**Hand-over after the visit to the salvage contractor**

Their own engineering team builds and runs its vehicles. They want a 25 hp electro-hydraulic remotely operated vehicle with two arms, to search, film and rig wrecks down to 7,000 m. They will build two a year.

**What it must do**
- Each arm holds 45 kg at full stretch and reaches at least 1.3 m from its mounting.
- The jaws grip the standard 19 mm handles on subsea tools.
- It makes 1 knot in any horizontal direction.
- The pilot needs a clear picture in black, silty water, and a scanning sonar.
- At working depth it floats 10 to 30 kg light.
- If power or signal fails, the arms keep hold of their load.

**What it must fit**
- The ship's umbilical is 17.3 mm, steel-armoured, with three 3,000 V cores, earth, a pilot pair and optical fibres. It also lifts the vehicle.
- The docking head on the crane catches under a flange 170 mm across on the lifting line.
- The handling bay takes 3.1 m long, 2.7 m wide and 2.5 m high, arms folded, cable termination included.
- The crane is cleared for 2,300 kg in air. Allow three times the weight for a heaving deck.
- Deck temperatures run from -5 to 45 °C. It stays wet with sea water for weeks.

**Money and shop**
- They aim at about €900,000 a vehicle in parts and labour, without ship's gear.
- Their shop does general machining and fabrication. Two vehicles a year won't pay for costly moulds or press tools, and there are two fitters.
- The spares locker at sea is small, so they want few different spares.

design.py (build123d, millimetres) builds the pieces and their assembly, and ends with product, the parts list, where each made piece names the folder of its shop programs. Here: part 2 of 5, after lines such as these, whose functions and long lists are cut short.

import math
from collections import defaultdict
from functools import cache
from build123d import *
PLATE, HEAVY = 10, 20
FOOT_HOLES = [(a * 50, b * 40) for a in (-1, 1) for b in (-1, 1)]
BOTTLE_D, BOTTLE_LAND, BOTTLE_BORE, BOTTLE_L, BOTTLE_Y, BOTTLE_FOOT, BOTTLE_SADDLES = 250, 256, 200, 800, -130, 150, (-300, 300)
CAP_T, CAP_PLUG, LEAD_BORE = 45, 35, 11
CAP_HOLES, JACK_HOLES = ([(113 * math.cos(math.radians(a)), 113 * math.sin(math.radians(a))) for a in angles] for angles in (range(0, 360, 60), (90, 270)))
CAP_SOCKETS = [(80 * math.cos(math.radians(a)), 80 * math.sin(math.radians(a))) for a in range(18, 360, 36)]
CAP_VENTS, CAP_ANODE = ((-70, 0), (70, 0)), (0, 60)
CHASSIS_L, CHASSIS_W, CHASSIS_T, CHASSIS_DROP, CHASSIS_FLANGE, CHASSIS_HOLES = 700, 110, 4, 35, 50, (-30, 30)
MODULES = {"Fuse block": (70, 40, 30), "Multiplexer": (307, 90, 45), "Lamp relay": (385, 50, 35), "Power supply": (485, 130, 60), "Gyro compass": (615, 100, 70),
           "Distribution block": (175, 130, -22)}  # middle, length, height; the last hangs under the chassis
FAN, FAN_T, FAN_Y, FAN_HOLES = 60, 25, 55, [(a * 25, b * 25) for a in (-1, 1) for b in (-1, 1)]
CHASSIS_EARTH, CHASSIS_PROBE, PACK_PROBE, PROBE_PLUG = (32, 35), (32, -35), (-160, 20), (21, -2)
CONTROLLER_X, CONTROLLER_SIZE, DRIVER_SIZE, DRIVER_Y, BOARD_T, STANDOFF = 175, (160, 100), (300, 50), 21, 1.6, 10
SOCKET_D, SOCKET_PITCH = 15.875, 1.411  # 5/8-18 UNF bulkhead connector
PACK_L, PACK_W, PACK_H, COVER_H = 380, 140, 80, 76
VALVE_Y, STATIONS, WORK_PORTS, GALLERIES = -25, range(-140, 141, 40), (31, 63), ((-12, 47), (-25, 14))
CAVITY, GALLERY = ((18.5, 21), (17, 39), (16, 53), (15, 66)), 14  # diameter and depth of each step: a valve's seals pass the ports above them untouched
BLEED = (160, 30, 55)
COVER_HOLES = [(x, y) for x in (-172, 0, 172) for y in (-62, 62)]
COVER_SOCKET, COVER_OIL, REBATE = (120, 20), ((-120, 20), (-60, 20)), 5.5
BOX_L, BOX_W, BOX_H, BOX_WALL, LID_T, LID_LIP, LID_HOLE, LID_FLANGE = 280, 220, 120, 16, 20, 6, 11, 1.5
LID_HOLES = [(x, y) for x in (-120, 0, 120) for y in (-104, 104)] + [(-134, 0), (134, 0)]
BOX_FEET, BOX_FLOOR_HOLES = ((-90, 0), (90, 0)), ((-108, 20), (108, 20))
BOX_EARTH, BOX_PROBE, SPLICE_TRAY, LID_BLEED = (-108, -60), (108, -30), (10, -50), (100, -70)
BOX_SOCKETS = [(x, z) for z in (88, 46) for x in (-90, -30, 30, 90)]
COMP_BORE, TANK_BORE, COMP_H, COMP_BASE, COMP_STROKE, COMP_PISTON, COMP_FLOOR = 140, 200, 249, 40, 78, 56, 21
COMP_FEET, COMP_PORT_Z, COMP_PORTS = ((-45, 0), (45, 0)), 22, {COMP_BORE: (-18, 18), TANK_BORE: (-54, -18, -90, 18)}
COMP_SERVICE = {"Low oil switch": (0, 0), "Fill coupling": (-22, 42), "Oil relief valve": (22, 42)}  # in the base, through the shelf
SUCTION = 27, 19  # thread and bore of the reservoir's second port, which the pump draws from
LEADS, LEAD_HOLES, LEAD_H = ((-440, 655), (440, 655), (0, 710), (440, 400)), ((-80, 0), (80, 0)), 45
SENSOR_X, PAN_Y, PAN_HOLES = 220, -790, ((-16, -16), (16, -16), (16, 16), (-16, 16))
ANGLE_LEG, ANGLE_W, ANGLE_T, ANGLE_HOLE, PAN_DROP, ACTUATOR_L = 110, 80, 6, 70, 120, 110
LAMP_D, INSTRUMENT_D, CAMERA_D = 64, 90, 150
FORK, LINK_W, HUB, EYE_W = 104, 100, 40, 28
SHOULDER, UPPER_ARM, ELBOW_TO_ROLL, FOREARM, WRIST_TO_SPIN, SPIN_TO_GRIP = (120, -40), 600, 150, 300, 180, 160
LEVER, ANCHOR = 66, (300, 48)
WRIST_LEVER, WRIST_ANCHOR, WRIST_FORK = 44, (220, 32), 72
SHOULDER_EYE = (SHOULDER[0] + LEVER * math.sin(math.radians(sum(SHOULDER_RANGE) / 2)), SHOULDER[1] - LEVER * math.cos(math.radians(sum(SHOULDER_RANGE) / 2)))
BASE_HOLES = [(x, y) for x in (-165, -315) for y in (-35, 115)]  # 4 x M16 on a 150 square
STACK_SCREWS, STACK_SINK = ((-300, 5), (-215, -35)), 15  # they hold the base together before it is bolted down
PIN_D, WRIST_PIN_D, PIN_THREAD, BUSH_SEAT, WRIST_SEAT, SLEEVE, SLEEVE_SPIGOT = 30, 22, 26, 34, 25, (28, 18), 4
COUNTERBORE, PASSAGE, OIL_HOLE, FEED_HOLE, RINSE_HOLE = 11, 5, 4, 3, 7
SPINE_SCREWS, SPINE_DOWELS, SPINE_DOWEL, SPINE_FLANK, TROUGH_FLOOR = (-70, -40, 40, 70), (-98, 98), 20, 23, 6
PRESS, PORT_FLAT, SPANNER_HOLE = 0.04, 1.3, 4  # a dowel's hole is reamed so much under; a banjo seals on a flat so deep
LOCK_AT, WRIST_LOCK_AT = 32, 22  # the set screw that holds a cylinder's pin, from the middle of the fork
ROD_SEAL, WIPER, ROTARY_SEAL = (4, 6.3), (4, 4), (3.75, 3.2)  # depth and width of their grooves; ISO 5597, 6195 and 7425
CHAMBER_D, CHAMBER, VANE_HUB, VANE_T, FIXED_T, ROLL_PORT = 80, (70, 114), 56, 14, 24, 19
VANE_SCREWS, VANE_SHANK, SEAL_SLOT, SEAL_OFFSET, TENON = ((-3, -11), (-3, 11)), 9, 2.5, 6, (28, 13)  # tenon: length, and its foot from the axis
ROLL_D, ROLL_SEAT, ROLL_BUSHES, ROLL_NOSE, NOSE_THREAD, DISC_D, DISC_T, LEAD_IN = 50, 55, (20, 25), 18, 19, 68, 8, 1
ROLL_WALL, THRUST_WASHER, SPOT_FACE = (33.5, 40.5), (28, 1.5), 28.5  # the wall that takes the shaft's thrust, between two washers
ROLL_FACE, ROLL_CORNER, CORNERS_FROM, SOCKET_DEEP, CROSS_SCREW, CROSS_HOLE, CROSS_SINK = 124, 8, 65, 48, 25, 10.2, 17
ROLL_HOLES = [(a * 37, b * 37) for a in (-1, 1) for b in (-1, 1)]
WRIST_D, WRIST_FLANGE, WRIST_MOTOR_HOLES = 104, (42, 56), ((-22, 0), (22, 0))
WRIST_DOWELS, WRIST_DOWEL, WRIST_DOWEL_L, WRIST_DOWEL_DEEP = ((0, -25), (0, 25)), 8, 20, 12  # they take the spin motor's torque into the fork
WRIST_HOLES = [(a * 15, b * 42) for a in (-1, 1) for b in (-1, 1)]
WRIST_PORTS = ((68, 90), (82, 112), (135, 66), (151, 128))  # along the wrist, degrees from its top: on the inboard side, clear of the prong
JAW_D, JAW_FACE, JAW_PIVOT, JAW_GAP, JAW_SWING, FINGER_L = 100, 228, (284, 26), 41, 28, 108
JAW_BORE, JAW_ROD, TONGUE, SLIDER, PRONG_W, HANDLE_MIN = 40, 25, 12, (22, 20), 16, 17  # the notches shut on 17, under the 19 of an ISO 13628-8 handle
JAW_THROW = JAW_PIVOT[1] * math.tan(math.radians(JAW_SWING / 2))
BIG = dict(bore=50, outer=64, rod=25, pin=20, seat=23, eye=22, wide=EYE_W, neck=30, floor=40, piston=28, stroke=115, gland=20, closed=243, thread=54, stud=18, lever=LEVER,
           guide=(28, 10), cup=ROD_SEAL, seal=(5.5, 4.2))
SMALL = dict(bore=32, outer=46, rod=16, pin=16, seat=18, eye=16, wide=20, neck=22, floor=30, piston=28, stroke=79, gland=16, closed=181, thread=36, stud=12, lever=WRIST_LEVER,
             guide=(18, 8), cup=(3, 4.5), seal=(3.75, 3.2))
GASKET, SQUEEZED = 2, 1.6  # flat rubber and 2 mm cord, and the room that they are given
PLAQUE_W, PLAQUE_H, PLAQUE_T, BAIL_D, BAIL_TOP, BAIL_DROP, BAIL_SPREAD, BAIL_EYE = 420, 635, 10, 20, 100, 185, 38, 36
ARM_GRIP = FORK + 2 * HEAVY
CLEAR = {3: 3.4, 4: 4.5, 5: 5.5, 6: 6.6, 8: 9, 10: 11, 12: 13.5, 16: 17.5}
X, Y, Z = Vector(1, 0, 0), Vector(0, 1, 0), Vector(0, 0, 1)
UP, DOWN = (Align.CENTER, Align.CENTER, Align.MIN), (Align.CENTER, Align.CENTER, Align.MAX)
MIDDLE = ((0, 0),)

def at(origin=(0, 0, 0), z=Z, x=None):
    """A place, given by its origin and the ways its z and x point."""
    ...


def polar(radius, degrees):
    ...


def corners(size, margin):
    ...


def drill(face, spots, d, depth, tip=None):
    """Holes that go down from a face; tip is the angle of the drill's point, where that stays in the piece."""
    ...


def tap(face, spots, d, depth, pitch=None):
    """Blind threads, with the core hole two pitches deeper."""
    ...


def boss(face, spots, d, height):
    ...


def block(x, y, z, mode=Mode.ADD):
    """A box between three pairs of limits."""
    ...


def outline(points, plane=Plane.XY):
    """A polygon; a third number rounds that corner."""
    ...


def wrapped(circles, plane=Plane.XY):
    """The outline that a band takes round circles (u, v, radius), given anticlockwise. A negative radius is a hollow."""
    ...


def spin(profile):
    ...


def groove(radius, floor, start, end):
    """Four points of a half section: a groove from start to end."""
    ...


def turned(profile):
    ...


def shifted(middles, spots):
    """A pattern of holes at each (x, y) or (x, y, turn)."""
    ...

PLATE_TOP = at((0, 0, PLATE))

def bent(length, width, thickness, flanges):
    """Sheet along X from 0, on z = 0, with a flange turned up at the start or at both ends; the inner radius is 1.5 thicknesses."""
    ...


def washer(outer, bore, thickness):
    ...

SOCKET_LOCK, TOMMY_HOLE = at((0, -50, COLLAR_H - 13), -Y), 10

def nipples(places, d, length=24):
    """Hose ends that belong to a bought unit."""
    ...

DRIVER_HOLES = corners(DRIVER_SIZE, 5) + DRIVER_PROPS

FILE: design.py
BLEED_PORT = at((BLEED[0], PACK_W / 2, BLEED[2]), Y)


def make_manifold():
    top, front = at((0, 0, PACK_H)), at((0, -PACK_W / 2, 0), -Y)
    with BuildPart() as part:
        Box(PACK_L, PACK_W, PACK_H, align=UP)
        valves = [(x, VALVE_Y) for x in STATIONS]
        for d, depth in CAVITY:
            drill(top, valves, d, depth)
        tap(top, valves, 20, 9, 1.5)
        ports = [(x, z) for x in STATIONS for z in WORK_PORTS]
        drill(front, ports, PASSAGE, PACK_W / 2 + VALVE_Y)
        tap(front, ports, 12, 12, 1.5)
        # Pressure and return galleries pass all eight valves
        drill(at((PACK_L / 2, 0, 0), X), GALLERIES, GALLERY, PACK_L)
        for side in (-1, 1):
            tap(at((side * PACK_L / 2, 0, 0), side * X), [(y, side * z) for y, z in GALLERIES], 18, 14, 1.5)
        # The cover's room is bled here in a pack that hangs, and drained in one that stands
        drill(top, [BLEED[:2]], PASSAGE, PACK_H - BLEED[2] + 4)
        drill(BLEED_PORT, MIDDLE, PASSAGE, PACK_W / 2 - BLEED[1])
        tap(BLEED_PORT, MIDDLE, 12, 12, 1.5)
        tap(top, COVER_HOLES, 6, 13)
        tap(top, shifted([(0, DRIVER_Y)], DRIVER_HOLES), 3, 8)
        tap(at(z=-Z), [(v, u) for u, v in FOOT_HOLES], 10, 18)
    return part.part


def rounded(length, width, radius, z=0):
    with BuildSketch(Plane.XY.offset(z)) as sketch:
        RectangleRounded(length, width, radius)
    return sketch.sketch


COVER_ROOM = (PACK_L - 42, PACK_W - 42, 11)


def rebated(room, by=REBATE):
    return room[0] + 2 * by, room[1] + 2 * by, room[2] + by


def gasket(room):
    """It lies in a rebate inside the screws, which draw the faces round it together."""
    with BuildPart() as part:
        extrude(rounded(*rebated(room, REBATE - 0.1)), GASKET)
        extrude(rounded(*rebated(room, 1)), GASKET, mode=Mode.SUBTRACT)
    return part.part


def make_valve_cover():
    with BuildPart() as part:
        Box(PACK_L, PACK_W, PLATE, align=UP)
        extrude(rounded(PACK_L - 30, PACK_W - 30, 17), COVER_H)
        extrude(rounded(*COVER_ROOM), COVER_H - PLATE, mode=Mode.SUBTRACT)
        extrude(rounded(*rebated(COVER_ROOM)), SQUEEZED, mode=Mode.SUBTRACT)
        drill(PLATE_TOP, COVER_HOLES, CLEAR[6], PLATE)
        drill(at((0, 0, COVER_H)), [COVER_SOCKET, *COVER_OIL], SOCKET_D, PLATE)
    return part.part


def make_cover_gasket():
    return gasket(COVER_ROOM)


def make_valve():
    """Each of its three lands bears a seal with back-up rings, which is not drawn"""
    stem = [(0, 2 - CAVITY[-1][1]), (6, 2 - CAVITY[-1][1], 0.5)]
    for (_, step), (d, _) in reversed(list(zip(CAVITY, CAVITY[1:]))):
        stem += [(6, -step - 5.5), (d / 2 - 0.03, -step - 5.5, 0.5), (d / 2 - 0.03, -step), (6, -step)]
    return turned([*stem, (6, -8), (10, -8), (10, 0), (13, 0), (13, 8), (16, 8), (16, 52, 1), (7, 52), (7, 58), (0, 58)])


def board(size, holes):
    with BuildPart() as part:
        Box(*size, BOARD_T, align=UP)
        drill(at((0, 0, BOARD_T)), holes, 3.2, BOARD_T)
    return part.part


def make_valve_driver_board():
    return board(DRIVER_SIZE, DRIVER_HOLES)


def make_controller_board():
    return board(CONTROLLER_SIZE, corners(CONTROLLER_SIZE, 5))


BOX_ROOM = (BOX_L - 2 * BOX_WALL, BOX_W - 2 * BOX_WALL, 18)


def make_oil_box():
    with BuildPart() as part:
        Box(BOX_L, BOX_W, BOX_H, align=UP)
        extrude(rounded(*BOX_ROOM, z=20), BOX_H, mode=Mode.SUBTRACT)
        extrude(rounded(*rebated(BOX_ROOM), z=BOX_H - SQUEEZED), SQUEEZED, mode=Mode.SUBTRACT)
        tap(at((0, 0, BOX_H)), LID_HOLES, 6, 16)
        tap(at(z=-Z), BOX_FEET, 8, 13)
        tap(at((0, 0, 20)), BOX_FLOOR_HOLES + (BOX_EARTH,), 8, 12)
        drill(at((0, -BOX_W / 2, 0), -Y), BOX_SOCKETS, SOCKET_D, BOX_WALL)
    return part.part


def make_box_lid():
    """Wide holes let it shrink round its sleeves at depth. The box is bled through the plug in its corner."""
    with BuildPart() as part:
        extrude(rounded(BOX_L + 2 * LID_LIP, BOX_W + 2 * LID_LIP, 15), LID_T)
        drill(at((0, 0, LID_T)), LID_HOLES, LID_HOLE, LID_T)
        drill(at((0, 0, LID_T)), [LID_BLEED], 12, LID_T)
    return part.part


def make_lid_gasket():
    return gasket(BOX_ROOM)


def box_foot():
    block((-118, 118), (-10, 50), (0, 6))
    drill(at((0, 0, 6)), BOX_FLOOR_HOLES, CLEAR[8], 6)


def make_terminal_rail():
    with BuildPart() as part:
        box_foot()
        for x in range(-90, 91, 20):
            block((x - 9, x + 9), (0, 45), (6, 55))
    return part.part


def make_splice_tray():
    with BuildPart() as part:
        extrude(rounded(150, 64, 8), 12)
    return part.part


def make_transformer():
    with BuildPart() as part:
        box_foot()
        block((-97, 97), (-30, 70), (3, 92))
        extrude(outline([(-70, -50, 15), (70, -50, 15), (70, 90, 15), (-70, 90, 15)], Plane.XY.offset(14)), 68)
    return part.part


COMP_RING, COMP_BANDS, BAND_W, COMP_BOSS = 20, (8, 46), 5.6, (20, 5)
COMP_LID, COMP_SPIGOT = 6, 16  # the cap, above the barrel and in it
CAP_STOP = COMP_BASE + COMP_STROKE + COMP_FLOOR - COMP_H
CAGE_SCREW = 10, 90  # shoulder and length: it keeps piston, spring and cap together when the cap is unscrewed
CAGE_SEAT = CAP_STOP + CAGE_SCREW[1] - COMP_STROKE - 1
CAP_WINDOWS = [polar(40, a) for a in range(0, 360, 90)]


def barrel_profile(bore):
    r = bore / 2
    return [(0, 0), (r + 12, 0, 1), (r + 12, COMP_H, 1), (r + 3, COMP_H), (r + 3, COMP_H - 18), (r + 3.3, COMP_H - 18), (r + 3.3, COMP_H - 23), (r + 1, COMP_H - 23),
            (r, COMP_H - 26), (r, COMP_BASE), (0, COMP_BASE)]


def piston_profile(bore):
    """A plain ring seals it, squeezed 11 %; a long skirt in two guide bands keeps it square. It bottoms on a boss, clear of the ports."""
    r = bore / 2 - 0.3
    bands = [groove(r, bore / 2 - 1.55, z, z + BAND_W + 0.2) for z in COMP_BANDS]
    return [(0, 0), (COMP_BOSS[0], 0), COMP_BOSS, (r, COMP_BOSS[1], 1), *bands[0], *groove(r, bore / 2 - 4.45, COMP_RING - 3.3, COMP_RING + 3.3), *bands[1],
            (r, COMP_PISTON, 1), (bore / 2 - 10, COMP_PISTON), (bore / 2 - 10, COMP_FLOOR), (0, COMP_FLOOR)]


def cap_profile(bore):
    r = bore / 2
    return [(6, CAP_STOP), (25, CAP_STOP, 1), (25, -COMP_SPIGOT), (r + 3, -COMP_SPIGOT, 1), (r + 3, -4), (r + 1, -4), (r + 1, 0), (r + 12, 0), (r + 12, COMP_LID, 2),
            (15, COMP_LID), (15, CAGE_SEAT), (6, CAGE_SEAT)]


def comp_ports(bore):
    return [Rot(0, 0, a) * at((0, -bore / 2 - 12, COMP_PORT_Z), -Y) for a in COMP_PORTS[bore]]


def comp_body(bore):
    with BuildPart() as part:
        spin(barrel_profile(bore))
        for k, port in enumerate(comp_ports(bore), 1):
            size, pitch, passage, riser = (SUCTION[0], 2, SUCTION[1], SUCTION[1] - 2) if (bore, k) == (TANK_BORE, 2) else (18, 1.5, 12, 10)
            drill(port, MIDDLE, passage, 33 + riser / 2, tip=118)
            tap(port, MIDDLE, size, 12 + 2 * pitch, pitch)
            drill(at(((port * Pos(0, 0, -32)).position + Z * (COMP_BASE - COMP_PORT_Z))), MIDDLE, riser, COMP_BASE - COMP_PORT_Z)
        service = [(u, -v) for u, v in COMP_SERVICE.values()]
        drill(at(z=-Z), service, 12, COMP_BASE)
        tap(at(z=-Z), service, 18, 15, 1.5)
        tap(at(z=-Z), COMP_FEET, 8, 18)
    return part.part


def comp_piston(bore):
    with BuildPart() as part:
        spin(piston_profile(bore))
        tap(at((0, 0, COMP_FLOOR)), MIDDLE, 8, 15)
    return part.part


def comp_cap(bore):
    """Its four holes let the sea in, and take a pin spanner."""
    with BuildPart() as part:
        spin(cap_profile(bore))
        drill(at((0, 0, COMP_LID)), CAP_WINDOWS, TOMMY_HOLE, COMP_LID + COMP_SPIGOT)
    return part.part


def make_compensator_body():
    return comp_body(COMP_BORE)


def make_compensator_piston():
    return comp_piston(COMP_BORE)


def make_compensator_cap():
    return comp_cap(COMP_BORE)


def make_reservoir_body():
    return comp_body(TANK_BORE)


def make_reservoir_piston():
    return comp_piston(TANK_BORE)


def make_reservoir_cap():
    return comp_cap(TANK_BORE)


COMP_FILL = 50  # the pistons stand two thirds full
SPRING_L = COMP_H - COMP_SPIGOT - COMP_BASE - COMP_FILL - COMP_FLOOR
COMP_SPRING, TANK_SPRING = (8, 112, 6, 249), (12, 176, 3.5, 242)  # wire, outside, coils, free length: 0.27 bar when empty, 0.55 when full


def spring(wire, outer, *_):
    return turned([(outer / 2 - wire, 0), (outer / 2, 0), (outer / 2, SPRING_L), (outer / 2 - wire, SPRING_L)])


def make_compensator_spring():
    return spring(*COMP_SPRING)


def make_reservoir_spring():
    return spring(*TANK_SPRING)


# ---------------------------------------------------------------- electronics bottle: axis Z

SEAL_R = BOTTLE_BORE / 2 + 1
SHOULDER_AT = BOTTLE_L / 2 - BOTTLE_SADDLES[1] + HEAVY / 2  # the land between the shoulders lies between the saddles
BOTTLE_TUBE = [(BOTTLE_BORE / 2, CAP_PLUG + 3), (SEAL_R, CAP_PLUG + 1), (SEAL_R, 0, 1), (BOTTLE_D / 2, 0, 1), *groove(BOTTLE_D / 2, BOTTLE_LAND / 2, SHOULDER_AT, BOTTLE_L - SHOULDER_AT),
               (BOTTLE_D / 2, BOTTLE_L, 1), (SEAL_R, BOTTLE_L, 1), (SEAL_R, BOTTLE_L - CAP_PLUG - 1), (BOTTLE_BORE / 2, BOTTLE_L - CAP_PLUG - 3)]
CAP_GROOVES, CAP_OUTSIDE = (9, 22), at((0, 0, -CAP_T), -Z)
BOTTLE_CAP = [(0, -CAP_T), (BOTTLE_D / 2, -CAP_T, 2), (BOTTLE_D / 2, 0), (SEAL_R - 0.04, 0),
              *[p for z in CAP_GROOVES for p in groove(SEAL_R - 0.04, SEAL_R - 4, z, z + 6.6)], (SEAL_R - 0.04, CAP_PLUG, 1.5), (0, CAP_PLUG)]


def make_bottle_tube():
    """7,000 m (70 MPa) gives its bore 340 MPa, and the proof test (89 MPa) 430; 7075-T6 yields at 500."""
    with BuildPart() as part:
        spin(BOTTLE_TUBE)
        for end in (at(z=-Z), at((0, 0, BOTTLE_L))):
            tap(end, CAP_HOLES, 8, 18)
    return part.part


def bottle_cap(ports):
    """Two screws in its jacking threads push it off the tube."""
    spin(BOTTLE_CAP)
    drill(at(), CAP_HOLES, CLEAR[8], CAP_T)
    drill(at(), JACK_HOLES, 8, CAP_T)
    drill(CAP_OUTSIDE, ports, LEAD_BORE, CAP_T + CAP_PLUG)
    tap(CAP_OUTSIDE, ports, SOCKET_D, 14, SOCKET_PITCH)


def make_blind_cap():
    with BuildPart() as part:
        bottle_cap(CAP_VENTS)
        tap(CAP_OUTSIDE, [CAP_ANODE], 10, 13)
    return part.part


def make_connector_cap():
    with BuildPart() as part:
        bottle_cap(CAP_SOCKETS)
        tap(at((0, 0, CAP_PLUG)), [(u, 0) for u in CHASSIS_HOLES], 6, 11)
    return part.part


def module_holes(name):
    middle, length, _ = MODULES[name]
    return [(middle - length / 2 + 12, -30), (middle + length / 2 - 12, 30)]


def make_chassis():
    with BuildPart() as part:
        bent(CHASSIS_L, CHASSIS_W, CHASSIS_T, [CHASSIS_FLANGE] * 2)
        drill(at((0, 0, CHASSIS_DROP), -X), [(u, 0) for u in CHASSIS_HOLES], CLEAR[6], CHASSIS_T)
        drill(at((CHASSIS_L, 0, CHASSIS_DROP), X), [(u, 0) for u in CHASSIS_HOLES], 6, CHASSIS_T)
        floor = at((0, 0, CHASSIS_T))
        drill(floor, shifted([(CONTROLLER_X, 0)], corners(CONTROLLER_SIZE, 5)), 3, CHASSIS_T)
        drill(floor, [CHASSIS_EARTH], 8, CHASSIS_T)
        drill(floor, [spot for name in MODULES for spot in module_holes(name)], CLEAR[6], CHASSIS_T)
    return part.part


def make_chassis_disc():
    with BuildPart() as part:
        Cylinder(BOTTLE_BORE / 2 - 0.5, PLATE, align=UP)
        drill(PLATE_TOP, [(u, 0) for u in CHASSIS_HOLES], CLEAR[6], PLATE)
        drill(PLATE_TOP, [(0, -FAN_Y), (0, FAN_Y)], FAN - 4, PLATE)
        drill(PLATE_TOP, shifted([(0, FAN_Y)], FAN_HOLES), 4, PLATE)
    return part.part


def module(name):
    middle, length, height = MODULES[name]
    with BuildPart() as part:
        block((middle - length / 2, middle + length / 2), (-45, 45), (0, height))
        for u, v in module_holes(name):
            drill(at((u, v, 0), math.copysign(1, -height) * Z), MIDDLE, 6, 12)
    return part.part


def make_fuse_block():
    return module("Fuse block")


def make_distribution_block():
    return module("Distribution block")


def make_fan():  # its rotor is not drawn
    with BuildPart() as part:
        extrude(rounded(FAN, FAN, 5), FAN_T)
        drill(at((0, 0, FAN_T)), MIDDLE, FAN - 3, FAN_T)
        boss(at(), MIDDLE, 26, FAN_T - 2)
        block((-FAN / 2, FAN / 2), (-2, 2), (0, 3))
        block((-2, 2), (-FAN / 2, FAN / 2), (0, 3))
        drill(at((0, 0, FAN_T)), FAN_HOLES, CLEAR[4], FAN_T)
    return part.part


def make_multiplexer():
    return module("Multiplexer")


def make_lamp_relay():
    return module("Lamp relay")


def make_power_supply():
    return module("Power supply")


def make_gyro_compass():
    return module("Gyro compass")


# ---------------------------------------------------------------- instruments: they look along +Z, and are clamped at z = 0

# Body, tail, where the head starts, head, face, lens
OPTICS = {"Boom lamp": (LAMP_D, -70, 85, 130, 170, 76), "Flood lamp": (INSTRUMENT_D, -90, 45, 142, 130, 116), "Main camera": (CAMERA_D, -120, 120, 185, 200, 140),
          "Low light camera": (LAMP_D, -110, 70, 112, 160, 80), "Pilot camera": (INSTRUMENT_D, -85, 60, 104, 105, 78)}
PLUG_L = 35


def optic(name):
    body, tail, neck, head, face, lens = OPTICS[name]
    flare = min((head - body) / 2 + 8, face - neck - 25)
    return turned([(0, tail - PLUG_L), (10, tail - PLUG_L), (10, tail), (body / 2, tail, 4), (body / 2, neck), (head / 2, neck + flare), (head / 2, face, 5),
                   (lens / 2 + 4, face), (lens / 2, face - 8), (lens / 2, face - 22), (0, face - 22)])


def optic_lens(name):
    *_, face, lens = OPTICS[name]
    with BuildPart() as part:
        with BuildSketch(Plane.XZ):
            with BuildLine():
                Polyline((0, face - 2), (0, face - 22), (lens / 2, face - 22), (lens / 2, face - 10))
                TangentArc((0, face - 2), (lens / 2, face - 10), tangent=(1, 0))
            make_face()
        revolve(axis=Axis.Z)
    return part.part


def make_boom_lamp():
    return optic("Boom lamp")


def make_boom_lamp_lens():
    return optic_lens("Boom lamp")


def make_flood_lamp():
    return optic("Flood lamp")


def make_flood_lamp_lens():
    return optic_lens("Flood lamp")


def make_main_camera():
    return optic("Main camera")


def make_main_camera_lens():
    return optic_lens("Main camera")


def make_low_light_camera():
    return optic("Low light camera")


def make_low_light_camera_lens():
    return optic_lens("Low light camera")


def make_pilot_camera():
    return optic("Pilot camera")


def make_pilot_camera_lens():
    return optic_lens("Pilot camera")


SONAR_L = 400


def make_sonar():
    """From the top of its scanning head down."""
    return turned([(0, -SONAR_L - PLUG_L), (10, -SONAR_L - PLUG_L), (10, -SONAR_L), (45, -SONAR_L, 3), (45, -245), (54, -240), (54, -215), (50, -210), (50, -180), (54, -175),
                   (54, -140), (38, -115), (38, -65), (55, -55), (55, 0, 10), (0, 0)])


def probe(length, tip):
    """An instrument 64 across with its plug below."""
    return turned([(0, -length / 2 - PLUG_L), (10, -length / 2 - PLUG_L), (10, -length / 2), (32, -length / 2, 2), (32, length / 2), (tip / 2, length / 2 + 3), (tip / 2, length / 2 + 30, 5), (0, length / 2 + 30)])


PROBES = {"Altimeter": (110, 60), "Depth gauge": (90, 26), "Beacon": (220, 50), "Flasher": (220, 40)}


def make_altimeter():
    return probe(*PROBES["Altimeter"])


def make_depth_gauge():
    return probe(*PROBES["Depth gauge"])


def make_beacon():
    return probe(*PROBES["Beacon"])


def make_flasher():
    return probe(*PROBES["Flasher"])


ACTUATOR_PLUG = Rot(0, 0, -135) * at((40, 0, 40), X)


def make_camera_actuator():
    with BuildPart() as part:
        spin([(0, 0), (40, 0, 2), (40, ACTUATOR_L - 13, 4), (12.55, ACTUATOR_L - 13), (12.55, 50), (0, 50)])
        drill(at(z=-Z), PAN_HOLES, 6, 14)
        nipples([ACTUATOR_PLUG], 18)
    return part.part


def make_camera_actuator_output():
    with BuildPart() as part:
        spin([(0, 50.1), (12.5, 50.1), (12.5, ACTUATOR_L - 12.5), (32, ACTUATOR_L - 12.5), (32, ACTUATOR_L, 1), (0, ACTUATOR_L)])
        drill(at((0, 0, ACTUATOR_L)), PAN_HOLES, 6, 12.5)
    return part.part


def make_anode():
    return turned([(5.5, 0), (35, 0), (30, 25), (10, 25), (10, 15), (5.5, 15)])


def make_trim_lead():
    with BuildPart() as part:
        extrude(rounded(240, 150, 15), LEAD_H)
        drill(at((0, 0, LEAD_H)), LEAD_HOLES, CLEAR[10], LEAD_H)
    return part.part


# ---------------------------------------------------------------- arms

# Cylinders: axis Z from the base pin, pins along Y, ports at +X


def mouth(c):
    return c["floor"] + c["piston"] + c["stroke"] + c["gland"]


def cylinder_ports(c):
    """At either end of its stroke the piston's seal stops short of the port."""
    return [at((c["outer"] / 2 - PORT_FLAT, 0, z), X, Z) for z in (c["floor"] + 6, mouth(c) - c["gland"] - 6)]


def cylinder_profile(c):
    """The bore is relieved at the front port, so that the piston's seal goes in past its edge."""
    r, end, thread, seat = c["bore"] / 2, mouth(c), c["thread"] / 2, mouth(c) - c["gland"]
    return [(0, -c["eye"] - 0.5), (c["outer"] / 2, -c["eye"] - 0.5), (c["outer"] / 2, end, 1), (thread, end), (thread, seat + 9), (thread + 0.2, seat + 9), (thread + 0.2, seat + 6),
            (r + 0.6, seat + 6), (r, seat + 4.5), (r, seat - 0.2), (r + 0.5, seat - 1), (r + 0.5, seat - 10.8), (r, seat - 11.6), (r, c["floor"]), (0, c["floor"])]


GLAND_NOSE, GLAND_WIPER = 8.5, 2.5


def gland_profile(c):
    """From the barrel's mouth. Outside: a spigot with its seal, a thread, a flange, a nose. Inside: wiper, rod seal and guide bush."""
    r, rod, low, (seat, long) = c["bore"] / 2 - 0.03, c["rod"] / 2, -c["gland"], c["guide"]
    return [(seat / 2, low, 0.4), (r, low, 0.5), *groove(r, r - 1.2, low + 1.5, low + 3.6), (r, low + 9), (c["thread"] / 2, low + 9, 0.7), (c["thread"] / 2, -2.5), (r, -2.5), (r, 0),
            (c["outer"] / 2, 0), (c["outer"] / 2, 5, 1), (rod + 7, 5), (rod + 7, GLAND_NOSE, 1), (rod + 0.2, GLAND_NOSE, 0.5),
            *groove(rod + 0.2, rod + WIPER[0], GLAND_WIPER + WIPER[1], GLAND_WIPER), *groove(rod + 0.2, rod + c["cup"][0], 0, -c["cup"][1]), (rod + 0.2, low + long), (seat / 2, low + long)]


def rod_end(c):
    """From the eye to the piston's shoulder."""
    return c["closed"] - c["floor"] - c["piston"]


def rod_profile(c):
    r, head, end, stud = c["rod"] / 2, c["eye"], -rod_end(c), c["stud"] / 2
    return [(0, end - c["piston"] + 3), (stud, end - c["piston"] + 3, 1), (stud, end - 3), (stud - 1.2, end - 3), (stud - 1.2, end), (r, end, 1), (r, -head - 2),
            (head, -head - 2, 2), (head, head, round(0.58 * head)), (0, head)]


def ram_profile(c):
    r, h, (deep, wide) = c["bore"] / 2 - 0.05, c["piston"], c["seal"]
    return [(c["stud"] / 2, 0), (r - 3, 0), (r - 3, 6), (r, 6, 0.3), *groove(r, c["bore"] / 2 - deep, (h - wide) / 2, (h + wide) / 2), (r, h - 6, 0.3), (r - 3, h - 6), (r - 3, h), (c["stud"] / 2, h)]


def cylinder_barrel(c):
    with BuildPart() as part:
        spin(cylinder_profile(c))
        block((-50, 50), (-50, 50), (-50, c["neck"]), Mode.SUBTRACT)
        extrude(wrapped([(0, 0, c["eye"]), (c["eye"], c["neck"], 0), (-c["eye"], c["neck"], 0)], Plane.XZ), c["wide"] / 2, both=True)
        drill(at((0, 50, 0), Y), MIDDLE, c["seat"], 100)
        block((c["outer"] / 2 - PORT_FLAT, 50), (-50, 50), (0, mouth(c)), Mode.SUBTRACT)
        for port in cylinder_ports(c):
            drill(port, MIDDLE, 10, c["outer"] / 2 - 5)
    return part.part


def cylinder_rod(c):
    with BuildPart() as part:
        spin(rod_profile(c))
        for side in (-1, 1):
            block((-50, 50), (side * c["wide"] / 2, side * 50), (-50, 50), Mode.SUBTRACT)
        drill(at((0, 50, 0), Y), MIDDLE, c["seat"], 100)
    return part.part


def screwed(profile, face, radius, d=SPANNER_HOLE):
    """A turned piece with two holes for a pin spanner."""
    with BuildPart() as part:
        spin(profile)
        drill(face, [(-radius, 0), (radius, 0)], d, 0.8 * d, tip=118)
    return part.part


def cylinder_piston(c):
    return screwed(ram_profile(c), at(z=-Z), (c["stud"] + c["bore"] - 6) / 4)


def cylinder_gland(c):
    return screwed(gland_profile(c), at((0, 0, 5)), (c["rod"] + 13 + c["outer"]) / 4)


def make_arm_barrel():
    return cylinder_barrel(BIG)


def make_arm_rod():
    return cylinder_rod(BIG)


def make_arm_piston():
    return cylinder_piston(BIG)


def make_arm_gland():
    return cylinder_gland(BIG)


def make_wrist_barrel():
    return cylinder_barrel(SMALL)


def make_wrist_rod():
    return cylinder_rod(SMALL)


def make_wrist_piston():
    return cylinder_piston(SMALL)


def make_wrist_gland():
    return cylinder_gland(SMALL)


def pin_profile(d, grip):
    return [(0, -grip), (d / 2 - 0.03, -grip, 1), (d / 2 - 0.03, 0), (d / 2 + 7, 0), (d / 2 + 7, 5, 1), (0, 5)]


def pivot_pin(d, grip):
    with BuildPart() as part:
        spin(pin_profile(d, grip))
        tap(at((0, 0, -grip), -Z), MIDDLE, 12, PIN_THREAD)
    return part.part


def make_arm_pin():
    return pivot_pin(PIN_D, ARM_GRIP)


def make_wrist_pin():
    return pivot_pin(WRIST_PIN_D, LINK_W)


SLEW_ANCHOR = (-ANCHOR[0], ANCHOR[1])


def base_plate():
    """The two pins in its reamed holes take the slew cylinder's force."""
    top = at((0, 0, HEAVY))
    extrude(wrapped([(0, 0, 42), (-90, 95, -40), (-165, 115, 22), (-315, 115, 22), (-315, -35, 22), (-165, -35, 22)]), HEAVY)
    drill(top, MIDDLE, PIN_D, HEAVY)
    drill(top, [SLEW_ANCHOR], BIG["pin"], HEAVY)
    drill(top, BASE_HOLES, CLEAR[16], HEAVY)
    drill(top, STACK_SCREWS, CLEAR[8], HEAVY)


def make_base_plate():
    with BuildPart() as part:
        base_plate()
        drill(at(z=-Z), [(u, -v) for u, v in STACK_SCREWS], STACK_SINK, 9)
        drill(at((0, 0, HEAVY)), [BASE_HOLES[1]], SLEEVE[0] + 0.2, SLEEVE_SPIGOT)
    return part.part


def make_base_top_plate():
    with BuildPart() as part:
        base_plate()
        drill(at((*BASE_HOLES[1], 0), -Z), MIDDLE, SLEEVE[0] + 0.2, SLEEVE_SPIGOT)
    return part.part


# Where a set screw meets each cylinder pin: on the pin's axis, looking out along the screw
LOCKS = {"slew anchor": at((*SLEW_ANCHOR, LOCK_AT), -X), "slew eye": at((0, LEVER, LOCK_AT), Y), "shoulder eye": at((SHOULDER_EYE[0], LOCK_AT, SHOULDER_EYE[1]), -Z),
         "shoulder anchor": at((0, LOCK_AT, -ANCHOR[1]), -Z), "elbow anchor": at((0, LOCK_AT, ANCHOR[1])), "elbow eye": at((-LEVER, LOCK_AT, 0), -X),
         "pitch anchor": at((FOREARM - WRIST_ANCHOR[0], LOCK_AT, WRIST_ANCHOR[1])), "pitch eye": at((0, WRIST_LOCK_AT, WRIST_LEVER))}


def lock_hole(place, wall):
    drill(place * Pos(0, 0, wall), MIDDLE, 6, wall)


def make_base_block():
    """Parts the base plates, and anchors the slew cylinder."""
    back, across = -ANCHOR[0], ANCHOR[1]
    with BuildPart() as part:
        extrude(outline([(-336, -55, 20), (-145, -55, 15), (-145, -15, 15), (back + 26, -15, 14), (back + 26, 135, 20), (-336, 135, 20)], Plane.XY.offset(-FORK / 2)), FORK)
        with BuildSketch(Plane.YZ.offset(back - 25)):
            with Locations((across, 0)):
                RectangleRounded(76, EYE_W + 1, 8.5)
        extrude(amount=60, mode=Mode.SUBTRACT)
        top = at((0, 0, FORK / 2))
        drill(top, BASE_HOLES, CLEAR[16], FORK)
        drill(top, [SLEW_ANCHOR], BIG["pin"], FORK)
        tap(top, STACK_SCREWS, 8, 18)
        tap(at((0, 0, -FORK / 2), -Z), [(u, -v) for u, v in STACK_SCREWS], 8, 18)
        lock_hole(LOCKS["slew anchor"], 36)
    return part.part


def make_base_sleeve():
    return washer(*SLEEVE, FORK + 2 * SLEEVE_SPIGOT)


def bush_seats(face, width, d):
    drill(face * Pos(0, 0, width / 2), MIDDLE, d, width)


def make_slew_yoke():
    """Two forks at right angles: the slew cylinder's behind, the shoulder cylinder's in front."""
    half, gap = LINK_W / 2, EYE_W / 2 + 0.5
    with BuildPart() as part:
        side = wrapped([(-50, -half, 0), (50, -half - 25, -25), (*SHOULDER_EYE, 24), (*SHOULDER, HUB), (45, half - 30, 30), (-50, half, 0)], Plane.XZ)
        extrude(side, 100, both=True)
        plan = wrapped([(0, 0, HUB), (60, -half + 20, 20), (200, -half, 0), (200, half, 0), (42, half + 14, -14), (0, LEVER, 24)], Plane.XY.offset(-150))
        extrude(plan, 250, mode=Mode.INTERSECT)
        extrude(outline([(-60, -gap), (33, -gap, 10.5), (33, gap, 10.5), (-60, gap)], Plane.XZ), 100, both=True, mode=Mode.SUBTRACT)
        extrude(outline([(100, -gap, 10.5), (200, -gap), (200, gap), (100, gap, 10.5)]), 150, both=True, mode=Mode.SUBTRACT)
        bush_seats(at(), LINK_W, BUSH_SEAT)
        bush_seats(at((0, LEVER, 0)), LINK_W, BIG["pin"])
        bush_seats(at((SHOULDER[0], 0, SHOULDER[1]), Y), LINK_W, BUSH_SEAT)
        bush_seats(at((SHOULDER_EYE[0], 0, SHOULDER_EYE[1]), Y), LINK_W, BIG["pin"])
        for eye in ("slew eye", "shoulder eye"):
            lock_hole(LOCKS[eye], 26)
    return part.part


def make_upper_arm_cheek():
    """Lies about its middle, the outer face up, with the pockets that lighten it."""
    half, top = UPPER_ARM / 2, at((0, 0, HEAVY))
    with BuildPart() as part:
        extrude(wrapped([(-half, 0, 44), (0, -ANCHOR[1], 28), (half, 0, 44), (0, ANCHOR[1], 28)]), HEAVY)
        for way in (-1, 1):
            for side in (-1, 1):
                pocket = [(way * 30, side * SPINE_FLANK, 7), (way * 125, side * SPINE_FLANK, 7), (way * 125, side * 51, 7), (way * 30, side * 61, 7)]
                extrude(outline(pocket, Plane.XY.offset(HEAVY - 8)), 8, mode=Mode.SUBTRACT)
            pocket = [(way * 137, -49, 7), (way * 258, -36, 7), (way * 258, 36, 7), (way * 137, 49, 7)]
            extrude(outline(pocket, Plane.XY.offset(HEAVY - 8)), 8, mode=Mode.SUBTRACT)
        drill(top, [(-half, 0), (half, 0)], PIN_D, HEAVY)
        drill(top, [(0, -ANCHOR[1]), (0, ANCHOR[1])], BIG["pin"], HEAVY)
        drill(top, [(x, 0) for x in SPINE_DOWELS], SPINE_DOWEL, HEAVY)
        drill(top, [(x, 0) for x in SPINE_SCREWS], CLEAR[6], HEAVY)
        drill(top, [(x, 0) for x in SPINE_SCREWS], COUNTERBORE, 7)
    return part.part


def make_upper_arm_spine():
    """The block between the cheeks, with a fork and a trough for a cylinder above and below. Its four dowels keep the arm from twisting."""
    gap, across, trough = EYE_W / 2 + 0.5, ANCHOR[1], BIG["outer"] / 2
    with BuildPart() as part:
        quarter = [(120, SPINE_FLANK, 20), (26, SPINE_FLANK, 10.5), (26, across + 24, 20)]
        upper = quarter + [(-p[0], *p[1:]) for p in reversed(quarter)]
        extrude(outline(upper + [(-p[0], -p[1], *p[2:]) for p in upper], Plane.XZ), FORK / 2, both=True)
        for side in (-1, 1):
            block((-40, 40), (-gap, gap), (side * SPINE_FLANK, side * 100), Mode.SUBTRACT)
            room = [(side * 26, -trough, 10.5), (side * 150, -trough), (side * 150, trough), (side * 26, trough, 10.5)]
            extrude(outline(room, Plane.XY.offset(side * TROUGH_FLOOR)), side * 100, mode=Mode.SUBTRACT)
            bush_seats(at((0, 0, side * across), Y), FORK, BIG["pin"])
            lock_hole(LOCKS["elbow anchor" if side > 0 else "shoulder anchor"], 26)
            tap(at((0, side * FORK / 2, 0), side * Y), [(x, 0) for x in SPINE_SCREWS], 6, 15)
        for x in SPINE_DOWELS:
            bush_seats(at((x, 0, 0), Y), FORK, SPINE_DOWEL - PRESS)
    return part.part


ROLL_PORTS = [at((sum(CHAMBER) / 2, y, LINK_W / 2)) for y in (-ROLL_PORT, ROLL_PORT)]
DISC_AT = CHAMBER[0] - DISC_T
ROLL_BACK, ROLL_FRONT = DISC_AT - ROLL_BUSHES[0], ELBOW_TO_ROLL - 2


def roll_section(plane):
    half, cut = LINK_W / 2, LINK_W / 2 - ROLL_CORNER
    return outline([(half, cut), (cut, half), (-cut, half), (-half, cut), (-half, -cut), (-cut, -half), (cut, -half), (half, -cut)], plane)


def make_elbow_housing():
    """The elbow's crank, and the body of the vane actuator that rolls the forearm."""
    half, gap, front, top = LINK_W / 2, EYE_W / 2 + 0.5, at((ROLL_FACE, 0, 0), X), at((sum(CHAMBER) / 2, 0, LINK_W / 2))
    with BuildPart() as part:
        extrude(wrapped([(-LEVER, 0, 24), (0, 0, HUB + 1), (60, 20 - half, 20), (ROLL_FACE, -half, 0), (ROLL_FACE, half, 0), (60, half - 20, 20), (0, 0, HUB + 1)], Plane.XZ), half, both=True)
        for a in (-1, 1):
            for b in (-1, 1):
                corner = [(a * (half + 1), b * (half - ROLL_CORNER - 1)), (a * (half + 1), b * (half + 1)), (a * (half - ROLL_CORNER - 1), b * (half + 1))]
                extrude(outline(corner, Plane.YZ.offset(CORNERS_FROM)), 80, mode=Mode.SUBTRACT)
        extrude(outline([(-100, -gap), (ROLL_WALL[0] - 1.5, -gap, 10.5), (ROLL_WALL[0] - 1.5, gap, 10.5), (-100, gap)]), 100, both=True, mode=Mode.SUBTRACT)
        bush_seats(at(z=Y), LINK_W, BUSH_SEAT)
        bush_seats(at((-LEVER, 0, 0), Y), LINK_W, BIG["pin"])
        lock_hole(LOCKS["elbow eye"], 26)
        # Each bore is smaller than the one before, so nothing is pushed through the chamber's working face
        for d, floor in ((CHAMBER_D, CHAMBER[0]), (DISC_D, DISC_AT), (ROLL_SEAT, ROLL_BACK), (ROLL_D - 4, ROLL_WALL[1]), (ROLL_NOSE + 1, 20)):
            drill(front, MIDDLE, d, ROLL_FACE - floor)
        with Locations(front * Pos(0, 0, -LEAD_IN)):
            Cone(CHAMBER_D / 2, CHAMBER_D / 2 + LEAD_IN, LEAD_IN, align=UP, mode=Mode.SUBTRACT)
        drill(at((20, 0, 0), -X), MIDDLE, SPOT_FACE, ROLL_WALL[0] - 20)
        tap(front, ROLL_HOLES, 10, 25)
        drill(top, [(v, u) for u, v in VANE_SCREWS], VANE_SHANK, 18)
        for port in ROLL_PORTS:
            drill(port, MIDDLE, PASSAGE, 24)
            tap(port, MIDDLE, 10, 8, 1)
    return part.part


# Roll actuator: axis Z, measured from the elbow pin
# 207 bar on the vane gives 370 N m, 275 after friction, and pushes the shaft sideways with 62 kN: 32 MPa in its two bushes, 58 with the elbow's peak torque
END_PLAY, END_FLOAT = 0.15, 0.04  # at each end of the hub and the vanes, where the seals bridge it, and at each thrust washer
NOSE_END, JOURNAL = ROLL_WALL[0] - THRUST_WASHER[1] - END_FLOAT, ROLL_D / 2 - 0.03
ROLL_SHAFT = [(0, NOSE_END), (ROLL_NOSE / 2, NOSE_END, 0.5), (ROLL_NOSE / 2, ROLL_BACK + END_FLOAT), (JOURNAL, ROLL_BACK + END_FLOAT, 1.5), (JOURNAL, CHAMBER[0] + END_PLAY),
              (VANE_HUB / 2, CHAMBER[0] + END_PLAY), (VANE_HUB / 2, CHAMBER[1] - END_PLAY), (JOURNAL, CHAMBER[1] - END_PLAY), (JOURNAL, ELBOW_TO_ROLL + SOCKET_DEEP - 1, 1.5),
              (0, ELBOW_TO_ROLL + SOCKET_DEEP - 1)]

SHAFT_WAY, DISC_SEAL, CAP_SEAL, CAP_RING = ROLL_D / 2 + 0.15, DISC_AT + 3.3, CHAMBER[1] + 4.9, CHAMBER[1] + 4
SEAL_DISC = [(SHAFT_WAY, DISC_AT), (DISC_D / 2 - 0.03, DISC_AT, 0.5), *groove(DISC_D / 2 - 0.03, DISC_D / 2 - SQUEEZED, DISC_AT + 2.6, DISC_AT + 5.4),
             (DISC_D / 2 - 0.03, CHAMBER[0]), (VANE_HUB / 2, CHAMBER[0]), (VANE_HUB / 2, CHAMBER[0] - SQUEEZED), (SHAFT_WAY, CHAMBER[0] - SQUEEZED),
             *groove(SHAFT_WAY, ROLL_D / 2 + ROTARY_SEAL[0], DISC_SEAL + ROTARY_SEAL[1] / 2, DISC_SEAL - ROTARY_SEAL[1] / 2)]
ROLL_CAP = [(SHAFT_WAY, CHAMBER[1] + SQUEEZED), (VANE_HUB / 2, CHAMBER[1] + SQUEEZED), (VANE_HUB / 2, CHAMBER[1]), (CHAMBER_D / 2 - 0.03, CHAMBER[1], 0.5),
            *groove(CHAMBER_D / 2 - 0.03, CHAMBER_D / 2 - SQUEEZED, CAP_RING - 1.4, CAP_RING + 1.4), (CHAMBER_D / 2 - 0.03, ROLL_FACE), (67, ROLL_FACE), (67, ROLL_FRONT),
            (ROLL_SEAT / 2, ROLL_FRONT, 0.8), (ROLL_SEAT / 2, ROLL_FRONT - ROLL_BUSHES[1]), (SHAFT_WAY, ROLL_FRONT - ROLL_BUSHES[1]),
            *groove(SHAFT_WAY, ROLL_D / 2 + ROTARY_SEAL[0], CAP_SEAL + ROTARY_SEAL[1] / 2, CAP_SEAL - ROTARY_SEAL[1] / 2)]
VANE_ROOT, VANE_L, SEAL_PROUD = 25.5, CHAMBER[1] - CHAMBER[0] - 2 * END_PLAY, 0.5
FIXED_SEAL, MOVING_SEAL = (CHAMBER_D / 2, math.sqrt((VANE_HUB / 2) ** 2 - SEAL_OFFSET**2)), (-VANE_ROOT, -CHAMBER_D / 2)  # where a seal's legs end, and the face that it wipes


def make_roll_shaft():
    with BuildPart() as part:
        spin(ROLL_SHAFT)
        block((-VANE_T / 2, VANE_T / 2), (-VANE_ROOT, -VANE_HUB), CHAMBER, Mode.SUBTRACT)
        with BuildSketch(Plane.XZ.offset(TENON[1])):
            with Locations((0, sum(CHAMBER) / 2)):
                RectangleRounded(VANE_T, TENON[0] + 11, 5.4)
        extrude(amount=VANE_HUB, mode=Mode.SUBTRACT)
        tap(at((0, 0, NOSE_END), -Z), MIDDLE, 10, NOSE_THREAD)
        drill(at((ROLL_D / 2, 0, ELBOW_TO_ROLL + CROSS_SCREW), X), MIDDLE, CROSS_HOLE, ROLL_D)
    return part.part


def slot_floor(seal):
    return seal[1] + math.copysign(SEAL_SLOT, seal[0] - seal[1])


def seal_slot(x, seal):
    """Down both ends of a vane, and along the face that wipes."""
    width, floor = (x - SEAL_SLOT / 2, x + SEAL_SLOT / 2), slot_floor(seal)
    block(width, (floor, 3 * seal[1] - 2 * floor), (-VANE_L, VANE_L), Mode.SUBTRACT)
    for end in (-1, 1):
        block(width, (-CHAMBER_D, CHAMBER_D), (end * (VANE_L / 2 - SEAL_SLOT), end * VANE_L), Mode.SUBTRACT)


def vane_seal(seal):
    """A flat U: X along the axis, Y as on its vane."""
    (tips, face), floor, inner, outer = seal, slot_floor(seal), VANE_L / 2 - SEAL_SLOT, VANE_L / 2 + SEAL_PROUD
    face += math.copysign(SEAL_PROUD, face - tips)
    with BuildPart() as part:
        extrude(outline([(-outer, face), (outer, face), (outer, tips), (inner, tips), (inner, floor), (-inner, floor), (-inner, tips), (-outer, tips)]), GASKET)
    return part.part


def make_moving_vane():
    half = VANE_T / 2 - 0.05
    with BuildPart() as part:
        Cylinder(CHAMBER_D / 2 - 0.05, VANE_L)
        block((-half, half), (-VANE_ROOT, -CHAMBER_D), (-VANE_L, VANE_L), Mode.INTERSECT)
        seal_slot(0, MOVING_SEAL)
        block((-half, half), (-VANE_ROOT, -TENON[1] - 0.2), (-TENON[0] / 2, TENON[0] / 2))
    return part.part


def make_fixed_vane():
    """The shanks of two fitted screws take its 11 kN."""
    with BuildPart() as part:
        Cylinder(CHAMBER_D / 2, VANE_L)
        Hole(VANE_HUB / 2 + 0.05)
        block((-FIXED_T / 2, FIXED_T / 2), (0, CHAMBER_D), (-VANE_L, VANE_L), Mode.INTERSECT)
        drill(at((0, CHAMBER_D / 2, 0), Y), VANE_SCREWS, 8, 15)
        drill(at((0, CHAMBER_D / 2, 0), Y), VANE_SCREWS, VANE_SHANK, 4.5)
        seal_slot(SEAL_OFFSET, FIXED_SEAL)
    return part.part


def make_moving_vane_seal():
    return vane_seal(MOVING_SEAL)


def make_fixed_vane_seal():
    return vane_seal(FIXED_SEAL)


def make_hub_seal():
    return washer(VANE_HUB - 0.3, ROLL_D + 0.3, GASKET)


def make_seal_disc():
    return turned(SEAL_DISC)


def make_roll_cap():
    with BuildPart() as part:
        spin(ROLL_CAP)
        extrude(roll_section(Plane.XY), ELBOW_TO_ROLL, mode=Mode.INTERSECT)
        drill(at((0, 0, ROLL_FRONT)), ROLL_HOLES, CLEAR[10], ROLL_FRONT - ROLL_FACE)
        drill(at((0, 0, ROLL_FRONT)), ROLL_HOLES, CROSS_SINK, 11)
    return part.part


WRIST_BASE = (FOREARM - WRIST_ANCHOR[0], WRIST_ANCHOR[1])


def make_forearm():
    half, inner, gap, root = LINK_W / 2, WRIST_FORK / 2, SMALL["wide"] / 2 + 0.5, WRIST_BASE[0] + 18
    with BuildPart() as part:
        extrude(wrapped([(0, -42, 0), (50, -12, 30), (150, -82, -50), (FOREARM, 0, 30), (90, 22, 30), (0, 52, 0)], Plane.XZ), half, both=True)
        extrude(outline([(root, -inner, 10.5), (400, -inner), (400, inner), (root, inner, 10.5)], Plane.XY.offset(-18)), 100, mode=Mode.SUBTRACT)
        extrude(outline([(225, -inner, 10.5), (400, -inner), (400, inner), (225, inner, 10.5)]), 100, both=True, mode=Mode.SUBTRACT)
        extrude(outline([(WRIST_BASE[0] - 26, -gap, 8.5), (120, -gap), (120, gap), (WRIST_BASE[0] - 26, gap, 8.5)], Plane.XY.offset(WRIST_BASE[1] - 22)), 60, mode=Mode.SUBTRACT)
        for window in ([(104, -12, 9), (172, -12, 9), (172, 30, 9), (104, 36, 9)], [(186, -12, 9), (250, -12, 9), (250, 22, 9), (186, 29, 9)]):
            extrude(outline(window, Plane.XZ), half, both=True, mode=Mode.SUBTRACT)
        bush_seats(at((FOREARM, 0, 0), Y), LINK_W, WRIST_PIN_D)
        bush_seats(at((WRIST_BASE[0], 0, WRIST_BASE[1]), Y), LINK_W, SMALL["pin"])
        lock_hole(LOCKS["pitch anchor"], 24)
        drill(at(z=-X), MIDDLE, ROLL_D, SOCKET_DEEP)
        side = at((CROSS_SCREW, half, 0), Y)
        drill(side, MIDDLE, CROSS_SINK, 18)
        drill(side, MIDDLE, CROSS_HOLE, half)
        drill(side, MIDDLE, 10, LINK_W)
    return part.part


WRIST_TONGUE = WRIST_FORK - 4


def make_wrist_fork():
    gap, (back, front) = SMALL["wide"] / 2 + 0.5, WRIST_FLANGE
    with BuildPart() as part:
        extrude(wrapped([(0, 0, 28), (back - 14, -36, 0), (back, -36, 0), (back, WRIST_D / 2 + 1, 0), (0, WRIST_LEVER, 18)], Plane.XZ), WRIST_TONGUE / 2, both=True)
        boss(at((back, 0, 0), X), MIDDLE, WRIST_D, front - back)
        block((-50, 22), (-gap, gap), (-100, 100), Mode.SUBTRACT)
        bush_seats(at(z=Y), WRIST_TONGUE, WRIST_SEAT)
        bush_seats(at((0, 0, WRIST_LEVER), Y), WRIST_TONGUE, SMALL["pin"])
        lock_hole(LOCKS["pitch eye"], 20)
        drill(at((front, 0, 0), X), [(v, u) for u, v in WRIST_HOLES], CLEAR[6], front - back)
        drill(at((front, 0, 0), X), [(v, u) for u, v in WRIST_MOTOR_HOLES], CLEAR[8], front)
        drill(at((front, 0, 0), X), [(v, u) for u, v in WRIST_DOWELS], WRIST_DOWEL - PRESS, WRIST_DOWEL_DEEP)
    return part.part


# Wrist and jaw: axis Z, measured from the wrist pin
SPINDLE_END, SPINDLE_STEP, JAW_FLOOR, JAW_WALL = 96, 106, 196, 246
WRIST_BUSH, WRIST_BUSHES = (45, 50, 14), (SPINDLE_STEP + 2, WRIST_TO_SPIN)  # bore, seat and length; the faces that their flanges lie on
SPINDLE_SEALS, MOTOR_SEALS, WRIST_FLATS = (127, 143, 159), (61, 75, 89), (92, 125)
WRIST_HOUSING = [(37.6, WRIST_FLANGE[1], 0.5), (WRIST_D / 2, WRIST_FLANGE[1]), (WRIST_D / 2, WRIST_TO_SPIN, 4), (25, WRIST_TO_SPIN, 0.5), (25, WRIST_TO_SPIN - WRIST_BUSH[2] - 0.5),
                 (22.6, WRIST_TO_SPIN - WRIST_BUSH[2] - 0.5, 1), (22.6, WRIST_BUSHES[0] + WRIST_BUSH[2] + 0.5), (25, WRIST_BUSHES[0] + WRIST_BUSH[2] + 0.5), (25, WRIST_BUSHES[0], 0.5),
                 (37.6, WRIST_BUSHES[0])]
SPINDLE = [(0, SPINDLE_END), (20, SPINDLE_END, 1), (20, SPINDLE_STEP - 3), (18.8, SPINDLE_STEP - 3), (18.8, SPINDLE_STEP), (22.47, SPINDLE_STEP, 0.7),
           *[p for z in range(SPINDLE_SEALS[0], SPINDLE_SEALS[-1] + 1, 8) for p in groove(22.47, 22.5 - ROTARY_SEAL[0] if z in SPINDLE_SEALS else 20.5, z - ROTARY_SEAL[1] / 2, z + ROTARY_SEAL[1] / 2)],
           (22.47, WRIST_TO_SPIN + 2), (JAW_D / 2, WRIST_TO_SPIN + 2, 2), (JAW_D / 2, JAW_FACE), (31.6, JAW_FACE), (31.6, JAW_FACE - SQUEEZED),
           (29, JAW_FACE - SQUEEZED, 0.3), (29, JAW_FACE - 4), (JAW_BORE / 2, JAW_FACE - 4, 1), (JAW_BORE / 2, JAW_FLOOR), (0, JAW_FLOOR)]
JAW_CROSS = JAW_FLOOR - 6  # the plugged oil way
JAW_TIP = JAW_PIVOT[0] - JAW_THROW  # the cross pin, with the jaw shut
TONGUE_ROOT, JAW_SEAL = JAW_WALL + 0.5, JAW_FLOOR + 6.5
JAW_PISTON = [(0, JAW_FLOOR + 0.5), (19.95, JAW_FLOOR + 0.5, 0.5), *groove(19.95, 20 - BIG["seal"][0], JAW_SEAL - BIG["seal"][1] / 2, JAW_SEAL + BIG["seal"][1] / 2), (19.95, JAW_FLOOR + 15.5, 0.5),
              (JAW_ROD / 2, JAW_FLOOR + 15.5), (JAW_ROD / 2, JAW_TIP + 16, 1), (0, JAW_TIP + 16)]
JAW_GUIDE, JAW_ROD_SEAL, JAW_WIPER = (28, 6), JAW_FACE + 4.5, JAW_WALL - 5.5
JAW_BODY = [(JAW_GUIDE[0] / 2, JAW_FACE - 3, 0.4), (28.97, JAW_FACE - 3, 0.3), (28.97, JAW_FACE), (JAW_D / 2, JAW_FACE), (JAW_D / 2, JAW_PIVOT[0] + 13), (JAW_ROD / 2 + 0.2, JAW_PIVOT[0] + 13),
            *groove(JAW_ROD / 2 + 0.2, JAW_ROD / 2 + WIPER[0], JAW_WIPER + WIPER[1], JAW_WIPER), *groove(JAW_ROD / 2 + 0.2, JAW_ROD / 2 + ROD_SEAL[0], JAW_ROD_SEAL + ROD_SEAL[1], JAW_ROD_SEAL),
            (JAW_ROD / 2 + 0.2, JAW_FACE - 3 + JAW_GUIDE[1]), (JAW_GUIDE[0] / 2, JAW_FACE - 3 + JAW_GUIDE[1])]
GRIP_AT, NOTCH = WRIST_TO_SPIN + SPIN_TO_GRIP - JAW_PIVOT[0], HANDLE_MIN / math.sqrt(2)  # from a finger's pivot; the depth of its V
BAR_SEAT = JAW_PIVOT[1] - NOTCH + BAIL_D / math.sqrt(2)  # how far inside the pivot the grab bar's middle lies, when it sits in the V
NOTCH_AT = math.sqrt(GRIP_AT**2 + JAW_PIVOT[1] ** 2 - BAR_SEAT**2)
JAW_OPEN = {"port": math.degrees(math.atan(BAR_SEAT / NOTCH_AT) - math.atan(JAW_PIVOT[1] / GRIP_AT)), "starboard": 0}


def wrist_ports():
    return [Rot(0, 0, a) * at((WRIST_D / 2 - PORT_FLAT, 0, z), X, Z) for z, a in WRIST_PORTS]


def make_wrist_housing():
    with BuildPart() as part:
        spin(WRIST_HOUSING)
        tap(at((0, 0, WRIST_FLANGE[1]), -Z), WRIST_HOLES, 6, 14)
        for z, turn in WRIST_PORTS:
            low, high = (0, WRIST_FLATS[0]) if z < WRIST_FLATS[0] else (WRIST_FLATS[1], WRIST_TO_SPIN)
            with Locations(Rot(0, 0, turn)):
                block((WRIST_D / 2 - PORT_FLAT, WRIST_D), (-20, 20), (low, high), Mode.SUBTRACT)
        for port in wrist_ports():
            drill(port, MIDDLE, OIL_HOLE, 32)
            tap(port, MIDDLE, 10, 9, 1)
        # The sea floods the room between motor and spindle, and wets the bushes; it is rinsed through on deck
        drill(at((-WRIST_D / 2, 0, SPINDLE_END + 5), -X), MIDDLE, RINSE_HOLE, WRIST_D)
    return part.part


def make_wrist_motor():
    """A cartridge: each port's oil runs round it in a groove between two seals."""
    grooves = [(z, 36, 1.4) for z in MOTOR_SEALS] + [(z, 34.5, 2.5) for z, _ in WRIST_PORTS[:2]]
    rim = [p for z, floor, half in sorted(grooves) for p in groove(37.55, floor, z - half, z + half)]
    with BuildPart() as part:
        spin([(0, WRIST_FLANGE[1]), (37.55, WRIST_FLANGE[1]), *rim, (37.55, SPINDLE_END - 2, 1), (10.05, SPINDLE_END - 2), (10.05, 70), (0, 70)])
        drill(at((0, 0, WRIST_FLANGE[1]), -Z), WRIST_MOTOR_HOLES, 8, 14)
        drill(at((0, 0, WRIST_FLANGE[1]), -Z), WRIST_DOWELS, WRIST_DOWEL + 0.1, WRIST_DOWEL_DEEP)
    return part.part
